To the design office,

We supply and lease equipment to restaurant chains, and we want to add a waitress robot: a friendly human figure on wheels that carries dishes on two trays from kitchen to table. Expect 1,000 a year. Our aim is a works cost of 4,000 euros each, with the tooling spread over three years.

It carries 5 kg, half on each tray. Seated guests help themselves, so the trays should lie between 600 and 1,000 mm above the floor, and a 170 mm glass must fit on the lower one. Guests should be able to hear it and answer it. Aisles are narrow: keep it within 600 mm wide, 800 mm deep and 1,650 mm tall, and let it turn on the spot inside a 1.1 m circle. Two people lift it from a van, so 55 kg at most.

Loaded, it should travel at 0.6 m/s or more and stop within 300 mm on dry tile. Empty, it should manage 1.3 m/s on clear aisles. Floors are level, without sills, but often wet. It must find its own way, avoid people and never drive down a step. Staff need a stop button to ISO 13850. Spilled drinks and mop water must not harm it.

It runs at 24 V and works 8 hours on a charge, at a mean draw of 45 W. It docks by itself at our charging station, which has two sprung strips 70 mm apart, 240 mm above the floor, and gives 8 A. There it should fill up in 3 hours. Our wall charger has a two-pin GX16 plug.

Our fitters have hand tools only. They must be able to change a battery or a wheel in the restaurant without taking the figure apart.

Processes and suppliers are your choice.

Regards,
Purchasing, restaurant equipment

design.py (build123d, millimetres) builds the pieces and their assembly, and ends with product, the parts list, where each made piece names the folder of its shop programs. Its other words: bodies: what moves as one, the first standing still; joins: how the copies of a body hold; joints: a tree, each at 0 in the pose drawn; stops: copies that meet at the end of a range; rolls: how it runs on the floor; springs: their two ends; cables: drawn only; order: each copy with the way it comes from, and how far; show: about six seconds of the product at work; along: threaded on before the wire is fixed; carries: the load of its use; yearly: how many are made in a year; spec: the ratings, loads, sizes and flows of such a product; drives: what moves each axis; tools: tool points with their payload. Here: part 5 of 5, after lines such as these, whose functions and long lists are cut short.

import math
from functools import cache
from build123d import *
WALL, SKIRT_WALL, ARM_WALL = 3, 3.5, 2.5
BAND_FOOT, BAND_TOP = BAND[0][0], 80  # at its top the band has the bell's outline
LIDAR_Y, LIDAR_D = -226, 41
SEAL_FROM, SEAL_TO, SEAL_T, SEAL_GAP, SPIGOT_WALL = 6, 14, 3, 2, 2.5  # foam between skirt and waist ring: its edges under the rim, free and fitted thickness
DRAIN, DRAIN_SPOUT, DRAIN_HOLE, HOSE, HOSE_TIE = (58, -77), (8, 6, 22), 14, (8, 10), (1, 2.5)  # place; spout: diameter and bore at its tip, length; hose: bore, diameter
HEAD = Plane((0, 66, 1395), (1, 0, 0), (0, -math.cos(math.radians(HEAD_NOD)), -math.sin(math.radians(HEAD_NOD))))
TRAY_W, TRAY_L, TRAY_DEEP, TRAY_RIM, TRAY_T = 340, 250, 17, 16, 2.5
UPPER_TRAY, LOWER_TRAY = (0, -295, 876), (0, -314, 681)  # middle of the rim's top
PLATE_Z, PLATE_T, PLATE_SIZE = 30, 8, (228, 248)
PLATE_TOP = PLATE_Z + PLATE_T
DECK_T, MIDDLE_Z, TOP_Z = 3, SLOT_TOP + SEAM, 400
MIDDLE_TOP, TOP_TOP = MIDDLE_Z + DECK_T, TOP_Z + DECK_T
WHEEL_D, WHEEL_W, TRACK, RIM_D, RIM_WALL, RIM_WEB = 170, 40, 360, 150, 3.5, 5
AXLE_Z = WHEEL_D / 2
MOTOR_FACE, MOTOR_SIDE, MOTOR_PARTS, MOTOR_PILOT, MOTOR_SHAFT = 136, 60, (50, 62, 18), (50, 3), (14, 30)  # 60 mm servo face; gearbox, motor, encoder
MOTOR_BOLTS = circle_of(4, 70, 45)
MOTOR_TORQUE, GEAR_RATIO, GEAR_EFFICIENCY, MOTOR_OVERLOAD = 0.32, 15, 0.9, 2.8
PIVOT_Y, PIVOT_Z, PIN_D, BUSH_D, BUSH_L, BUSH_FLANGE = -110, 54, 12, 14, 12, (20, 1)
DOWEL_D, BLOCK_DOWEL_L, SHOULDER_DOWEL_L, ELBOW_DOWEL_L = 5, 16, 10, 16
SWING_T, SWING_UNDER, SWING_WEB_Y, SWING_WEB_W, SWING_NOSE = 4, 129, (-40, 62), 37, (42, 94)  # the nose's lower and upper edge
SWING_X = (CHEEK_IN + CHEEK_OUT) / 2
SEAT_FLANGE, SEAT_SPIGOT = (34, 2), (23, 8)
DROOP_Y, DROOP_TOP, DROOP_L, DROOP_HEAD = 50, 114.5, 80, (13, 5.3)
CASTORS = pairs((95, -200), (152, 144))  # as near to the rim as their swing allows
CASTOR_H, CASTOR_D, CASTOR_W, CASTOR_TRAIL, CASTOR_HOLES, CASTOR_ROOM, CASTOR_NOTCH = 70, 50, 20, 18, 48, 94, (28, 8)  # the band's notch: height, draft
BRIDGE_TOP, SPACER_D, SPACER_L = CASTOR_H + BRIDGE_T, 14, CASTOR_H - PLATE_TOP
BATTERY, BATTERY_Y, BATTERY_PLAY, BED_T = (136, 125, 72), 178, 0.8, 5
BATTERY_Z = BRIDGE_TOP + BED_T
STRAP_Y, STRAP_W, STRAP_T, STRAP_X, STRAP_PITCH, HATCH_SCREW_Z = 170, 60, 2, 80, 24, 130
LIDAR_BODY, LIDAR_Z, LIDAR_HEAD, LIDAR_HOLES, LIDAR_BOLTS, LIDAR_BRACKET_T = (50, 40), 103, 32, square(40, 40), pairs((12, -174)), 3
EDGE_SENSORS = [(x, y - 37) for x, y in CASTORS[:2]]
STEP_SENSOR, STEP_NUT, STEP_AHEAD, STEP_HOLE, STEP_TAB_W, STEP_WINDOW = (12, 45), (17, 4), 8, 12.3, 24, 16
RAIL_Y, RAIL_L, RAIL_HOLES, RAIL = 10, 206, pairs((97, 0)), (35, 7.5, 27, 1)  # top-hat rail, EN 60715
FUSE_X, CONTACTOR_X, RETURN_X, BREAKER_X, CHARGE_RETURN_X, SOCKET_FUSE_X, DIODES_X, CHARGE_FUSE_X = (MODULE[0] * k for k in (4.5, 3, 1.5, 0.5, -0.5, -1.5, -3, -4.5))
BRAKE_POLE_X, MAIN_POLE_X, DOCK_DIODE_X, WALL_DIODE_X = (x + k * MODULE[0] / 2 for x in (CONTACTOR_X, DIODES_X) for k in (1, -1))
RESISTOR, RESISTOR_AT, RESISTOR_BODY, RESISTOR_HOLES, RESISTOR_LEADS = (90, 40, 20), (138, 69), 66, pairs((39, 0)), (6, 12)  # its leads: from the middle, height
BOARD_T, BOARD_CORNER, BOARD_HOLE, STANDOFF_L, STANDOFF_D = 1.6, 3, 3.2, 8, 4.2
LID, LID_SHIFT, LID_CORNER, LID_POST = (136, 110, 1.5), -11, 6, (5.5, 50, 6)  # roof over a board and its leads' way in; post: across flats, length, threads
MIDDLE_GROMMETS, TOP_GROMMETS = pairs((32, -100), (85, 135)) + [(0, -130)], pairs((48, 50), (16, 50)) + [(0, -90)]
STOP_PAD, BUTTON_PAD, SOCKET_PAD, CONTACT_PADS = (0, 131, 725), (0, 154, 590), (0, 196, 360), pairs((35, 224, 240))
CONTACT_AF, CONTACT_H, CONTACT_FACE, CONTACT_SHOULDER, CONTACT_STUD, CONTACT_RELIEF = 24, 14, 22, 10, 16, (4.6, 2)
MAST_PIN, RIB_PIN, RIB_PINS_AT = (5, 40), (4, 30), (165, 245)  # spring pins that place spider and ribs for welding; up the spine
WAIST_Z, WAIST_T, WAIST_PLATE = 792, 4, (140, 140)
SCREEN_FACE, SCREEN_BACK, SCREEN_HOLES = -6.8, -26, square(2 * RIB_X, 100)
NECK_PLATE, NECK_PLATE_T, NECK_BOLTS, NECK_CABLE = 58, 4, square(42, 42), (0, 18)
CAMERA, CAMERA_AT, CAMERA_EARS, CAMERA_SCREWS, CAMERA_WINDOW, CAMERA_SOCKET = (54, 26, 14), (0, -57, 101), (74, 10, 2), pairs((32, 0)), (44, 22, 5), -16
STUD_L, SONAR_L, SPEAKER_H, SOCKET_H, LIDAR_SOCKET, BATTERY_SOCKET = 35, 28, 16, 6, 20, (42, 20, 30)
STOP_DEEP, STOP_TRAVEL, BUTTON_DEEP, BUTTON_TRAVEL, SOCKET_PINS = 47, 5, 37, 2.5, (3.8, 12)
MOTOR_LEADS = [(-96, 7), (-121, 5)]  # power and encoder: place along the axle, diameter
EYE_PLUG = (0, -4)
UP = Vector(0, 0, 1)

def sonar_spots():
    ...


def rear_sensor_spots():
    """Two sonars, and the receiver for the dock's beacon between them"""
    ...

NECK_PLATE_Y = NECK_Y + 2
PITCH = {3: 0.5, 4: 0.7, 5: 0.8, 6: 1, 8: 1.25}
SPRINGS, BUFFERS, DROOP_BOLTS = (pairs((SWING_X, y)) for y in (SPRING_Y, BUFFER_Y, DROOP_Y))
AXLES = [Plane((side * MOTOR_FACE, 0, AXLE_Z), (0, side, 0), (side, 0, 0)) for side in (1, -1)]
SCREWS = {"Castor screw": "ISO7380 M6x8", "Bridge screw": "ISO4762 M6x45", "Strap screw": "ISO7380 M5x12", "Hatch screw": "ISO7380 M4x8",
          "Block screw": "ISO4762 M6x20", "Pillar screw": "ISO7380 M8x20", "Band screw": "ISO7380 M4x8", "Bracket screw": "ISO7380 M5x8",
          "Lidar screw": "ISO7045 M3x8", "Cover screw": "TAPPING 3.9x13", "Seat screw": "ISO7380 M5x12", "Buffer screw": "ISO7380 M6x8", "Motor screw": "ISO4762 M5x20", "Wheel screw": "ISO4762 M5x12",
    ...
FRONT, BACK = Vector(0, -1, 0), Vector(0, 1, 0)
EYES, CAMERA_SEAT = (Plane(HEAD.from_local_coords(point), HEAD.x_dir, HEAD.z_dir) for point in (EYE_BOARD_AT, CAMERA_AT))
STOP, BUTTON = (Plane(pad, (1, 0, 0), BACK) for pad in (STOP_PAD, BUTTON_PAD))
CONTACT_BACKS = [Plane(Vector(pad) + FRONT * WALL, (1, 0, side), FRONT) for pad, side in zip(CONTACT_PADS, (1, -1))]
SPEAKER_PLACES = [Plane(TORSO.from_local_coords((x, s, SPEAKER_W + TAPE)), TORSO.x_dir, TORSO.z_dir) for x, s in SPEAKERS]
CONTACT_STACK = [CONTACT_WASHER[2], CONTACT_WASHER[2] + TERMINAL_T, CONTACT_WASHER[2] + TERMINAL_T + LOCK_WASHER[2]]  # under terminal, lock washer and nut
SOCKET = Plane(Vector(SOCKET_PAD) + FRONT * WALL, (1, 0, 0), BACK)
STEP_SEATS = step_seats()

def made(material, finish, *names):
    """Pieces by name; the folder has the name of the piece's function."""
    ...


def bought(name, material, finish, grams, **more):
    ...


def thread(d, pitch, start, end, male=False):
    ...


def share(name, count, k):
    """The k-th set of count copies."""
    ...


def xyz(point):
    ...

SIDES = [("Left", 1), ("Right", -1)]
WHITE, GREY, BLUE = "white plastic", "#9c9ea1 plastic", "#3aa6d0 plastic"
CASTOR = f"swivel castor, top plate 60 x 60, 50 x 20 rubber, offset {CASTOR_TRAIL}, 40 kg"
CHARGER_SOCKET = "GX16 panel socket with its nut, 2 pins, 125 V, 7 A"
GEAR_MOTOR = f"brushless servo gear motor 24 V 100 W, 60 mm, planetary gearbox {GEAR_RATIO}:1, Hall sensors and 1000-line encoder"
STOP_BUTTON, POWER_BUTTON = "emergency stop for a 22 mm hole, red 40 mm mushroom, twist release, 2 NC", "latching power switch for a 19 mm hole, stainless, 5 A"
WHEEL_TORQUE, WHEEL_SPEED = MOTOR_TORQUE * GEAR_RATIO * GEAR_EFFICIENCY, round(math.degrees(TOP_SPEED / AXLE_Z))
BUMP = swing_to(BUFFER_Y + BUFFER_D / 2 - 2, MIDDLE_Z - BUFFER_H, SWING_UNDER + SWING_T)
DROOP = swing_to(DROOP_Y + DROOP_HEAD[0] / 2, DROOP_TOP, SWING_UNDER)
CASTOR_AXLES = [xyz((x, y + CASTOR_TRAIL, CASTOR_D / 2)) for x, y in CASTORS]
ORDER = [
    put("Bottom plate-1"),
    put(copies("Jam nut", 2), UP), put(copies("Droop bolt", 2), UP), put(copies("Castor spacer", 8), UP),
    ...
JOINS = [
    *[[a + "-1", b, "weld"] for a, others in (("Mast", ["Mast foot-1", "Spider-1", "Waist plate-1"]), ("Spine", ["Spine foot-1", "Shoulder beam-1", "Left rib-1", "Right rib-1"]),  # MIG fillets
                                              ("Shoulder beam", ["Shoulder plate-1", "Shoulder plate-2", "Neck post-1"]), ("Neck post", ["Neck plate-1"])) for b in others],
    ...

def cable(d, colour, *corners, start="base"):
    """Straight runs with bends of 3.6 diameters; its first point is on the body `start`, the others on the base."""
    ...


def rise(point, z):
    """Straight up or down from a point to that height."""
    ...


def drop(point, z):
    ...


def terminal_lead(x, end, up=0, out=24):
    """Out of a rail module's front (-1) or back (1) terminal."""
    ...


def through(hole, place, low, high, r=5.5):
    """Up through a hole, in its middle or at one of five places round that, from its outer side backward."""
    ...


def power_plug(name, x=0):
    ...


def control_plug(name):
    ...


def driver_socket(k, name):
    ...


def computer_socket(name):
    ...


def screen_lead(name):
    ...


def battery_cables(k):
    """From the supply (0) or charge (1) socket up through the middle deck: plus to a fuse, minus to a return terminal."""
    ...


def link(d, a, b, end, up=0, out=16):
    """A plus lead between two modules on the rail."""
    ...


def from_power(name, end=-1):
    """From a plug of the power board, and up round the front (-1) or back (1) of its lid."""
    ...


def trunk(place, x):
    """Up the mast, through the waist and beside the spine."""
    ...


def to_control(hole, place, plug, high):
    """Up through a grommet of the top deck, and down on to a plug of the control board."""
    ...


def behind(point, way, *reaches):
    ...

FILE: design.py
def side_cables(k):
    (name, side), hand, deck = SIDES[k], SIDES[k][0].lower(), MIDDLE_GROMMETS[k]
    motor = [cable(d, "black", *rise(AXLES[k].from_local_coords((0, MOTOR_SIDE / 2 + 5, z)), 148), (deck[0] + side * x, deck[1], 148), (deck[0] + side * x, deck[1], high), *drop(driver_socket(k, socket), high), start=f"{hand} swing arm")
             for (z, d), x, socket, high in zip(MOTOR_LEADS, (3, -4.5), ("motor", "encoder"), (275, 290))]
    supply = [cable(CORE_D, colour, *(lead := terminal_lead(x + 3 * side, -1, up, 44)), (lead[1][0], lead[1][1], high), (side * 50, -96, high), *drop(driver_socket(k, socket), high))
              for colour, x, up, socket, high in (("red", BREAKER_X, 0, "plus", 250), ("black", RETURN_X, 8, "minus", 260))]
    steps = [cable(3, "grey", *(lead := behind(tab.origin, -tab.z_dir, STEP_SENSOR[1] - STEP_AHEAD, STEP_SENSOR[1] + 8)), (lead[1].X, lead[1].Y, high), *way, *to_control(k, place, f"{hand} step {n}", 440 - 6 * (n % 2)))
             for n, (tab, high, way, place) in enumerate(zip(STEP_SEATS[k::2], (325, 320, 300), ([], [], [(side * 95, 62, 320)]), (2, None, 1)), 1)]
    sonars = [cable(3, "grey", *lead, *to_control(k, place, f"{hand} sonar {n}", 447 + 4 * n))
              for n, lead, place in ((1, [*behind(sonar_spots()[k], BACK, SONAR_L - 1, SONAR_L + 22), (side * 20, -150, 300), (side * 36, 40, 320)], 3), (2, behind(rear_sensor_spots()[k], FRONT, SONAR_L, SONAR_L + 30), 4))]
    edge = cable(3, "grey", *rise((*EDGE_SENSORS[k], CASTOR_H + STEP_SENSOR[1]), 134), *rise((side * 5.5, MIDDLE_GROMMETS[4][1], 134), 340), (side * 62, 30, 330), *to_control(k, 0, f"{hand} edge", 446))
    return [*motor, *supply, *steps, *sonars, edge,
            cable(3.5, "grey", *rise(driver_socket(k, "bus"), 310), (side * 45, -110, 310), *to_control(k + 2, 2, f"{hand} driver", 436)),
            cable(2.5, "black", *screen_lead(hand), *[SPEAKER_PLACES[k].from_local_coords((0, 0, SPEAKER_H + out)) for out in (24, 0)])]


def charge_cables(k):
    """The minus (0) or plus (1) side, from the dock's contact and from the wall charger's socket to the rail."""
    side, colour = SIDES[k][1], ("black", "red")[k]
    ring = [CONTACT_BACKS[k].from_local_coords((0, -y, CONTACT_STACK[0] + 2.4)) for y in (21, 44)]
    pin_ = behind(SOCKET.from_local_coords((side * SOCKET_PINS[0], 0, -SOCKET_PINS[1])), FRONT, 0, 25)
    dock, wall = terminal_lead((CHARGE_RETURN_X, DOCK_DIODE_X)[k], 1, 6 - 6 * k, 34), terminal_lead((CHARGE_RETURN_X, SOCKET_FUSE_X)[k], -1, 0, 14)
    return [cable(CORE_D, colour, *ring, (ring[1].X, 104, dock[1][2]), *dock[::-1]),
            cable(THIN_D, colour, *pin_, (-8 - 30 * k, 80, 272), *drop(wall[1], 272), wall[0])]


def resistor_lead(side, out):
    return behind((RESISTOR_AT[0] - RESISTOR_BODY / 2, RESISTOR_AT[1] + side * RESISTOR_LEADS[0], MIDDLE_TOP + RESISTOR_LEADS[1]), Vector(-1, 0, 0), 0, out)


def neck_lead(side):
    """From behind the screen up through the neck."""
    return [(side * 26, 50, 1140), (side * 24, 104, 1160), *rise((side * 2.2, NECK_PLATE_Y + NECK_CABLE[1], 1200), 1352 - 6 * side)]


CORE_D, THIN_D = 3.6, 2.8  # 2.5 and 1.3 mm2
BATTERY_DATA = Vector(-BATTERY[0] / 2 - 8, BATTERY_Y + BATTERY_SOCKET[0], BATTERY_Z + BATTERY_SOCKET[2])
CABLES = [
    *battery_cables(0), *battery_cables(1),
    cable(3.5, "grey", BATTERY_DATA, (-104, BATTERY_DATA.Y, BATTERY_DATA.Z), (-104, STRAP_Y, BATTERY_DATA.Z), *rise((MIDDLE_GROMMETS[3][0] + 4, MIDDLE_GROMMETS[3][1] + 4, BATTERY_DATA.Z), 280), *to_control(3, 1, "battery", 448)),
    link(CORE_D, FUSE_X, MAIN_POLE_X, -1), link(CORE_D, MAIN_POLE_X, BREAKER_X, 1, 6), link(THIN_D, BREAKER_X, BRAKE_POLE_X, -1, -6),
    cable(THIN_D, "red", *resistor_lead(1, 20), *terminal_lead(BRAKE_POLE_X, 1)[::-1]), cable(THIN_D, "black", *resistor_lead(-1, 45), *terminal_lead(RETURN_X, 1, -6, 14)[::-1]),
    link(THIN_D, SOCKET_FUSE_X, WALL_DIODE_X, 1, 6), link(CORE_D, DOCK_DIODE_X, CHARGE_FUSE_X, -1),
    *[cable(2, "orange", *(lead := terminal_lead(x, 1, 13)), *drop(power_plug("chargers", pin), lead[1][2])) for x, pin in ((WALL_DIODE_X, -2.5), (DOCK_DIODE_X, 2.5))],
    *[cable(THIN_D, colour, *(lead := terminal_lead(x, -1, up, 14)), (*lead[1][:2], 268), ((plug := power_plug("supply", pin)).X, 42, 268), (plug.X, 68, 230), *drop(plug, 230))
      for colour, x, up, pin in (("red", FUSE_X, 6, 2), ("black", RETURN_X, 13, -2))],
    cable(3.5, "black", *(lead := terminal_lead(CONTACTOR_X, 1, 13)), *drop(power_plug("coil"), lead[1][2])),
    cable(4, "black", *from_power("button", 1), (24, 185, 330), (20, 158, 470), (0, 85, 545), *[BUTTON.from_local_coords((0, 0, -BUTTON_DEEP - out)) for out in (32, 0)]),
    cable(4, "yellow", *from_power("stop", 1), (-24, 185, 330), (-28, 158, 470), (-52, 55, 600), (-52, 55, STOP_PAD[2]), *[STOP.from_local_coords((0, 0, -STOP_DEEP - out)) for out in (29, 0)]),
    cable(4, "black", *from_power("computer"), *through(TOP_GROMMETS[3], 3, TOP_Z - 35, 454), (-42, 10, 452), (-42, -60, 465), *drop(computer_socket("supply"), 465)),
    cable(4, "black", *from_power("control"), *to_control(2, 3, "supply", 448)),
    cable(3, "grey", *behind(rear_sensor_spots()[2], FRONT, SONAR_L, SONAR_L + 40), *to_control(2, 1, "dock", 442)),
    # The three leads from the torso hang in drip loops, clear of board and computer
    cable(4, "black", *from_power("screen"), *through(TOP_GROMMETS[3], 0, TOP_Z - 35, 445), (-28, 0, 424), (-24, 14, 520), *trunk(3, -28), (-28, -15, 950), *screen_lead("supply")[::-1]),
    cable(5, "blue", *rise(computer_socket("screen"), 490), (30, -25, 465), *trunk(0, 28), (28, -15, 950), *screen_lead("data")[::-1]),
    cable(3.5, "black", *rise(computer_socket("camera"), 495), (-32, -25, 472), (-20, 32, 560), *trunk(2, -21), (-21, -8, 950), (-24, 10, 1050), *neck_lead(-1),
          *[HEAD.from_local_coords((CAMERA_SOCKET, y, z)) for y, z in ((-14, 20), (-14, 72), (CAMERA_AT[1], 72), (CAMERA_AT[1], CAMERA_AT[2] - SOCKET_H / 2))]),
    cable(4, "grey", *rise(control_plug("computer"), 442), (0, 36, 442), (34, 10, 442), (40, -60, 460), *drop(computer_socket("control"), 460)),
    cable(4, "grey", (0, LIDAR_Y + LIDAR_BODY[0] / 2 + 5, LIDAR_Z + LIDAR_SOCKET), (0, -130, LIDAR_Z + LIDAR_SOCKET), (0, -130, 300), *rise((*TOP_GROMMETS[4], 360), 470), *drop(computer_socket("lidar"), 470)),
    cable(3.5, "grey", *screen_lead("face"), *neck_lead(1), *[EYES.from_local_coords((*EYE_PLUG, -out)) for out in (50, 0)]),
    *side_cables(0), *side_cables(1), *charge_cables(0), *charge_cables(1),
]

product = {
    "name": "Waitress robot with two trays",
    "yearly": 1000,
    "pieces": {
        **made("ABS", WHITE, "Base cover", "Battery hatch", "Front skirt", "Back skirt", "Left side panel", "Right side panel", "Collar", "Torso back", "Back hatch", "Face shell", "Skull shell",
               "Upper arm outer", "Upper arm inner", "Forearm outer", "Forearm inner", "Upper tray", "Lower tray"),
        **made("ABS", GREY, "Base band", "Waist", "Bib", "Neck", "Arm cover", "Forearm cover", "Left palm", "Right palm"),
        **made("ABS", "#55575a plastic", "Left shoulder cover", "Right shoulder cover"),
        **made("ABS", "chrome", "Waist ring"),
        **made("PC", "#15171a clear", "Visor"),
        **made("ABS", "black plastic", "Visor mask"),
        **made("ABS", BLUE, "Left accent strip", "Right accent strip"),
        **made("PC", BLUE, "Left eye lens", "Right eye lens", "Left ear", "Right ear"),
        **made("PC", "black plastic", "Mouth lens"),
        **made("silicone", "#e2e2e2 plastic", "Tray mat"),
        **made("rubber NR", "black rubber", "Tyre"),
        **made("foam", "black rubber", "Battery pad", "Screen gasket"),
        **made("PC", "clear", "Drip lid"),
        **made("acetal (POM)", "black plastic", "Battery bed"),
        **made("mild steel S235", "zinc steel", "Battery bridge", "Battery strap", "Lidar bracket", "Left swing arm", "Right swing arm", "Head bracket"),
        **made("structural steel S355", "zinc steel", "Upper arm core", "Forearm core"),
        **made("mild steel S235", "dark grey paint", "Mast foot", "Mast", "Spider", "Waist plate", "Spine foot", "Spine", "Shoulder beam", "Shoulder plate", "Neck post", "Neck plate", "Left rib", "Right rib"),
        **made("free-cutting steel 11SMnPb30", "zinc steel", "Lower pillar", "Upper pillar", "Tray post"),
        **made("steel C45", "blackened steel", "Spindle", "Pivot pin", "Bearing spacer"),
        **made("spring steel", "steel", "Spring"),
        **made("aluminium 5052-H32", "aluminium", "Middle deck", "Top deck"),
        **made("aluminium 5052-H32", "#e6e6e6 paint", "Upper tray frame", "Lower tray frame"),
        **made("aluminium 6061-T6", "#e6e6e6 paint", "Strut"),
        **made("aluminium 6061-T6", "aluminium", "Castor spacer", "Pivot block", "Bearing housing", "Spring seat", "Elbow spacer", "Elbow cap"),
        **made("aluminium A380", "aluminium", "Rim"),
        **made("FR4", "green plastic", "Power board", "Control board", "Eye board"),
        "Bottom plate": {"folder": "bottom_plate", "material": "mild steel S235", "finish": "zinc steel", "threads": [thread(8, PITCH[8], (x, y, PLATE_Z), (x, y, PLATE_TOP)) for x, y in DROOP_BOLTS]},
        "Castor bridge": {"folder": "castor_bridge", "material": "mild steel S235", "finish": "zinc steel", "threads": [thread(STEP_SENSOR[0], 1, (x, y, CASTOR_H), (x, y, BRIDGE_TOP)) for x, y in EDGE_SENSORS]},
        "Charge contact": {"folder": "charge_contact", "material": "brass C360", "finish": "nickel", "threads": [thread(6, PITCH[6], (0, 0, -WALL - CONTACT_RELIEF[1]), (0, 0, -CONTACT_STUD), True)]},
        **{name: {"bought": size} for name, size in SCREWS.items()},
        "Pillar stud": {"bought": f"ROD M8x{STUD_L}"}, "Droop bolt": {"bought": f"ISO4017 M8x{DROOP_L}"}, "Jam nut": {"bought": "ISO4035 M8"}, "Contact nut": {"bought": "ISO4032 M6"},
        "Clinch nut": {"bought": "CLINCH M4"}, "Standoff": {"bought": f"STANDOFF M3x{STANDOFF_L}"}, "Bearing inner ring": {"bought": "BEARING 6805"}, "Bearing outer ring": {"bought": "BEARING 6805"},
        **{f"{name} dowel": {"bought": f"ISO2338 {DOWEL_D}x{length}"} for name, length in (("Block", BLOCK_DOWEL_L), ("Shoulder", SHOULDER_DOWEL_L), ("Elbow", ELBOW_DOWEL_L))},
        **{name: bought(f"slotted spring pin ISO 8752 {d} x {length}, heavy duty", "spring steel", "blackened steel", grams) for name, (d, length), grams in (("Mast pin", MAST_PIN, 3.7), ("Rib pin", RIB_PIN, 1.8))},
        "Diamond pin": bought(f"diamond locating pin {DOWEL_D} x {BLOCK_DOWEL_L}, shouldered, press shank, hardened and ground", "steel", "steel", 2),
        "Gear motor": bought(GEAR_MOTOR, "aluminium", "black paint", 1850, threads=[thread(5, 0.8, (x, y, 0), (x, y, -10)) for x, y in MOTOR_BOLTS]),
        "Motor shaft": bought(GEAR_MOTOR, "steel", "steel", 60),
        "Key": bought("parallel key DIN6885 A 5 x 5 x 20, steel C45", "steel C45", "steel", 3.7),
        "Shaft seal": bought("rotary shaft seal 28 x 37 x 6, type A, nbr", "rubber NBR", "black rubber", 6),
        "End cap": bought("sealing cap 20 x 4, nbr on a steel cup", "rubber NBR", "black rubber", 2),
        "Spindle clip": bought("shaft circlip DIN 471 25 x 1.2, groove 23.9 x 1.3", "spring steel", "blackened steel", 1.8, flexible=True),
        "Pivot clip": bought("shaft circlip DIN 471 12 x 1, groove 11.5 x 1.1", "spring steel", "blackened steel", 0.5, flexible=True),
        "Pivot bush": bought("flanged composite bush 12 x 14 x 12, flange 20", "steel", "bronze", 4.9),
        "Bump stop": bought("rubber bump stop 20 x 30, tapped M6", "rubber", "black rubber", 16, threads=[thread(6, 1, (0, 0, 0), (0, 0, -6))]),
        "Castor plate": bought(CASTOR, "zinc steel", "zinc steel", 86), "Castor fork": bought(CASTOR, "zinc steel", "zinc steel", 93), "Castor wheel": bought(CASTOR, "rubber", "grey", 33),
        "Grommet": bought("rubber grommet for a 25 mm hole, 25 x 19, 3 mm panel", "rubber", "black rubber", 3),
        "Waist grommet": bought("rubber grommet for a 25 mm hole, 25 x 19, 4 mm panel", "rubber", "black rubber", 3.3),
        "Peg grommet": bought("rubber grommet for a 10 mm hole, 10 x 6, 3 mm panel", "rubber", "black rubber", 0.7),
        "Hose grommet": bought("rubber grommet for a 14 mm hole, 14 x 10, 3 mm panel", "rubber", "black rubber", 1),
        "Drain hose": bought(f"silicone hose {HOSE[0]} x {HOSE[1]}, {WAIST_Z - BAND_FOOT} long", "silicone", "clear", 25),
        "Hose tie": bought("cable tie 2.5 x 100, nylon, 80 N", "pa66", "natural white nylon", 0.3, flexible=True),
        "Lid post": bought("male-female hexagon standoff M3 x 50 + 6, 5.5 across flats, brass", "brass", "brass", 11.13,
                           threads=[thread(3, PITCH[3], (0, 0, -1.5 * PITCH[3]), (0, 0, -LID_POST[2]), True), thread(3, PITCH[3], (0, 0, LID_POST[1]), (0, 0, LID_POST[1] - LID_POST[2]))]),
        "Waist seal": bought(f"self-adhesive closed-cell foam tape {SEAL_TO - SEAL_FROM} x {SEAL_T}, epdm", "foam", "black rubber", 3),
        "Neck grommet": bought("long rubber grommet for a 14 mm hole, 14 x 10, 10 mm panel", "rubber", "black rubber", 1.5),
        "Battery": bought("lithium-ion battery 24 V 19 Ah, with protection board, thermistor, SMBus and a charge port that is always open and wakes a flat pack", "ABS", "#20508c plastic", 2750),
        "Lidar": bought("2D lidar 40 m, 12 V 3 W", "PC", "black plastic", 160, threads=[thread(3, 0.5, (x, y, 0), (x, y, 6)) for x, y in LIDAR_HOLES]),
        **{name: bought("infrared time-of-flight step sensor M12, 2 m, 4 degree beam, 20 ms, taught to the floor's distance, 5 V", "nickel brass", "nickel", 22, threads=[thread(12, 1, (0, 0, 0), (0, 0, STEP_SENSOR[1]), True)])
           for name in ("Step sensor", "Edge sensor")},
        **{name: bought("sensor nut M12 x 1", "nickel brass", "nickel", 4, threads=[thread(12, 1, (0, 0, 0), (0, 0, 4))]) for name in ("Sensor nut", "Edge sensor nut")},
        "Depth camera": bought("time-of-flight depth camera, 940 nm, 100 x 75 degrees, 0.2 to 4 m, USB, 5 V 2 W", "aluminium", "black paint", 30),
        "Sonar": bought("closed ultrasonic sensor 14 mm with built-in driver, 40 kHz, 5 V", "aluminium", "black paint", 9),
        "Dock receiver": bought("infrared receiver 14 mm for the dock's beacon, two detectors, 38 kHz, 5 V", "PC", "black plastic", 5),
        "Servo driver": bought("brushless servo driver 24 V, 8 A, 20 A peak, RS-485, with quick stop and dynamic brake on its enable input", "aluminium", "black paint", 280),
        "Computer": bought("fanless navigation computer 12 V 12 W, with wireless network and inertial sensor", "aluminium", "dark grey paint", 350),
        "Screen": bought("touch screen 8 inch with eight-core computer, amplifier and microphone, 12 V 10 W", "glass", "black plastic", 650, threads=[thread(4, 0.7, (x, y, SCREEN_BACK), (x, y, SCREEN_BACK + 8)) for x, y in SCREEN_HOLES]),
        "Speaker": bought("loudspeaker 50 mm, 4 ohm, 3 W", "steel", "black paint", 37),
        "Rail": bought(f"top-hat rail 35 x 7.5, EN 60715, {RAIL_L} long", "zinc steel", "zinc steel", 42),
        "Return terminal": bought("rail terminal block for 0 V, four-way, 41 A", "PA6", "#20508c plastic", 45),
        "Fuse holder": bought("rail fuse holder with fuse 10 x 38, 20 A", "PA6", "light grey plastic", 65),
        "Charge fuse holder": bought("rail fuse holder with fuse 10 x 38, 10 A", "PA6", "light grey plastic", 65),
        "Socket fuse holder": bought("rail fuse holder with fuse 10 x 38, 6 A", "PA6", "light grey plastic", 65),
        "Diode module": bought("rail diode module, two Schottky diodes 100 V 10 A with a common cathode", "PA6", "light grey plastic", 120),
        "Contactor": bought("rail contactor 40 A for direct current, one NO and one NC pole, with mirror contact, wide-range coil 24 V 2 W that drops out at 6 V", "PA6", "light grey plastic", 210),
        "Brake resistor": bought("aluminium-housed braking resistor 1.5 ohm, for pulses of 500 J, with leads", "aluminium", "aluminium", 110),
        "Breaker": bought("DC circuit breaker C16, one pole", "PA6", "light grey plastic", 110),
        "Stop button body": bought(STOP_BUTTON, "pa6", "black plastic", 14, threads=[thread(22, 1.5, (0, 0, -13), (0, 0, -0.5), True)]),
        "Stop button head": bought(STOP_BUTTON, "pa6", "red plastic", 14),
        "Stop button nut": bought(STOP_BUTTON, "pa6", "grey plastic", 4, threads=[thread(22, 1.5, (0, 0, -WALL - 6), (0, 0, -WALL))]),
        "Stop button contacts": bought(STOP_BUTTON, "pa6", "grey plastic", 28),
        "Stop disc": bought("self-adhesive yellow disc 48 x 0.5 with a 30.5 mm hole", "PC", "yellow plastic", 0.6),
        "Stop film": bought("self-adhesive yellow film ring, 80 x 54", "PC", "yellow plastic", 1),
        "Power button body": bought(POWER_BUTTON, "stainless steel 304", "stainless steel", 21.6, threads=[thread(19, 1, (0, 0, 0), (0, 0, -16), True)]),
        "Power button": bought(POWER_BUTTON, "stainless steel 304", "stainless steel", 3.6),
        "Power button nut": bought(POWER_BUTTON, "nickel brass", "nickel", 4.2, threads=[thread(19, 1, (0, 0, 0), (0, 0, 3))]),
        "Ring terminal": bought("insulated ring terminal M6 for 2.5 mm2", "copper", "tin", 1.5),
        "Contact washer": bought("large washer ISO7093 M6, 18 x 1.6, zinc steel", "zinc steel", "zinc steel", 2.8),
        "Lock washer": bought("spring lock washer M6, DIN 127 B, 6.1 x 11.8 x 1.6", "spring steel", "zinc steel", 0.9),
        "Charger socket": bought(CHARGER_SOCKET, "zinc alloy, nickel plated", "nickel", 11.7, threads=[thread(16, 1, (0, 0, 0), (0, 0, 11.5), True)]),
        "Charger socket nut": bought(CHARGER_SOCKET, "brass, nickel plated", "nickel", 1.4, threads=[thread(16, 1, (0, 0, 0), (0, 0, 2))]),
    },
    "bodies": {
        "base": ["Bottom plate-1"],
        **{f"{name.lower()} swing arm": [f"{name} swing arm-1", *share("Bearing outer ring", 2, k), *share("Motor screw", 4, k),
                                         *[f"{part}-{k + 1}" for part in ("Bearing housing", "Shaft seal", "Gear motor", "Spring seat", "Seat screw", "Pivot pin", "Pivot clip")]] for k, (name, _) in enumerate(SIDES)},
        **{f"{name.lower()} wheel": [*[f"{part}-{k + 1}" for part in ("Spindle", "Bearing spacer", "Spindle clip", "End cap", "Motor shaft", "Key", "Rim", "Tyre")], *share("Bearing inner ring", 2, k), *share("Wheel screw", 4, k)] for k, (name, _) in enumerate(SIDES)},
        **{f"castor {part} {n}": [f"Castor {part}-{n}"] for part in ("fork", "wheel") for n in range(1, 5)},
        "stop button": ["Stop button head-1"], "power button": ["Power button-1"],
    },
    "joins": JOINS,
    "joints": [
        *[{"name": f"{name.lower()} suspension", "type": "hinge", "on": "base", "moves": f"{name.lower()} swing arm", "at": xyz((side * SWING_X, PIVOT_Y, PIVOT_Z)), "axis": [1, 0, 0],
           "range": [DROOP, BUMP]} for name, side in SIDES],
        *[{"name": f"{name.lower()} wheel", "type": "hinge", "on": f"{name.lower()} swing arm", "moves": f"{name.lower()} wheel", "at": xyz((side * TRACK / 2, 0, AXLE_Z)), "axis": [1, 0, 0]} for name, side in SIDES],
        *[{"name": f"castor swivel {k + 1}", "type": "hinge", "on": "base", "moves": f"castor fork {k + 1}", "at": [x, y, CASTOR_H], "axis": [0, 0, 1]} for k, (x, y) in enumerate(CASTORS)],
        *[{"name": f"castor wheel {k + 1}", "type": "hinge", "on": f"castor fork {k + 1}", "moves": f"castor wheel {k + 1}", "at": axle, "axis": [1, 0, 0]} for k, axle in enumerate(CASTOR_AXLES)],
        *[{"name": name, "type": "slide", "on": "base", "moves": name, "at": list(pad), "axis": [0, -1, 0], "range": [0, travel]} for name, pad, travel in (("stop button", STOP_PAD, STOP_TRAVEL), ("power button", BUTTON_PAD, BUTTON_TRAVEL))],
    ],
    "stops": [{"joint": f"{name.lower()} suspension", "at": angle, "between": [f"{name} swing arm-1", f"{stop}-{k + 1}"]} for k, (name, _) in enumerate(SIDES) for angle, stop in ((DROOP, "Droop bolt"), (BUMP, "Bump stop"))],
    "springs": [{"copy": f"Spring-{k + 1}", "from": [f"{name.lower()} swing arm", [*SPRINGS[k], SWING_UNDER + SWING_T + SEAT_FLANGE[1]]], "to": ["base", [*SPRINGS[k], MIDDLE_Z - SEAT_FLANGE[1]]]} for k, (name, _) in enumerate(SIDES)],
    "drives": [{"joint": f"{name.lower()} wheel", "by": [f"Gear motor-{k + 1}", f"Motor shaft-{k + 1}"], "rated": round(WHEEL_TORQUE, 1), "peak": round(WHEEL_TORQUE * MOTOR_OVERLOAD), "speed": WHEEL_SPEED, "brake": False} for k, (name, _) in enumerate(SIDES)],
    "rolls": {"along": [0, -1, 0], "wheels": [[f"{name.lower()} wheel", f"Tyre-{k + 1}"] for k, (name, _) in enumerate(SIDES)] + [[f"castor wheel {n}", f"Castor wheel-{n}"] for n in range(1, 5)]},
    "tools": [{"on": f"{name} tray-1", "at": xyz(Vector(tray) - UP * (TRAY_DEEP - TRAY_T)), "payload_kg": 2.5} for name, tray in (("Upper", UPPER_TRAY), ("Lower", LOWER_TRAY))],
    "carries": [{"on": ["Upper tray-1", "Lower tray-1"], "newtons": 49}],
    # Rails. Battery 24 V (21 to 29.4), 20 A fuse -> contactor's NO pole -> 16 A breaker -> both servo drivers (8 A, 20 A peak), on 2.5 mm2 cores; 0 V returns through the return terminal.
    #   Fuse -> 1.3 mm2 cores -> power board (3 A slow-blow fuse, switched by the power button) -> 12 V 2.6 A for computer (which feeds lidar and camera) and screen; 5 V 1 A for the control board.
    #   Dock contacts (8 A), and wall charger's socket (5 A) with its 6 A fuse -> a diode each -> 10 A fuse -> the battery's charge port; 0 V through the second return terminal.
    #   So it charges when off or flat, and contacts and pins that lie bare are dead. The power board senses both chargers; the robot goes to its dock at a tenth of its charge.
    # Stopping, on two channels: the drivers' enable line and the contactor's coil each run through an NC contact of the stop button and through a transistor that pulses from the control board keep on.
    #   The pulses end when the button is pressed, an edge sensor loses the floor, a sonar or the computer asks for it (lidar, camera, a jolt, a wheel held back), the channels or the mirror contact disagree,
    #   or the program hangs. They start again only on "resume" at the screen, never by freeing the button; the computers stay on. The wall charger also keeps the enable line open.
    #   With that line open the drivers brake on their ramp into the battery, then short the phases. The contactor drops 1.2 s later, and its NC pole lays the 1.5 ohm resistor across their supply:
    #   that brakes the motors through the drivers' diodes with no power at all (400 from 0.7 m/s), and lets the robot be pushed slowly by hand. It is for level floors.
    # Each motor: phases (7 mm) and Hall sensors with encoder (5 mm) from its driver.
    # Control board: RS-485 and enable to each driver, four sonars, six step and two edge sensors, the dock receiver, the battery's SMBus, a serial line to the computer.
    "cables": CABLES,
    "order": ORDER,
    "show": [{"light": True, "seconds": 0.5}, {"move": {"roll": 900}, "seconds": 2.5}, {"light": True, "seconds": 0.8}, {"move": {"roll": 0}, "seconds": 2.5}],
    "spec": {"size": [720, 530, 1500], "grams": 48000, "volts": 24, "watts": 45, "run_hours": 8},
}
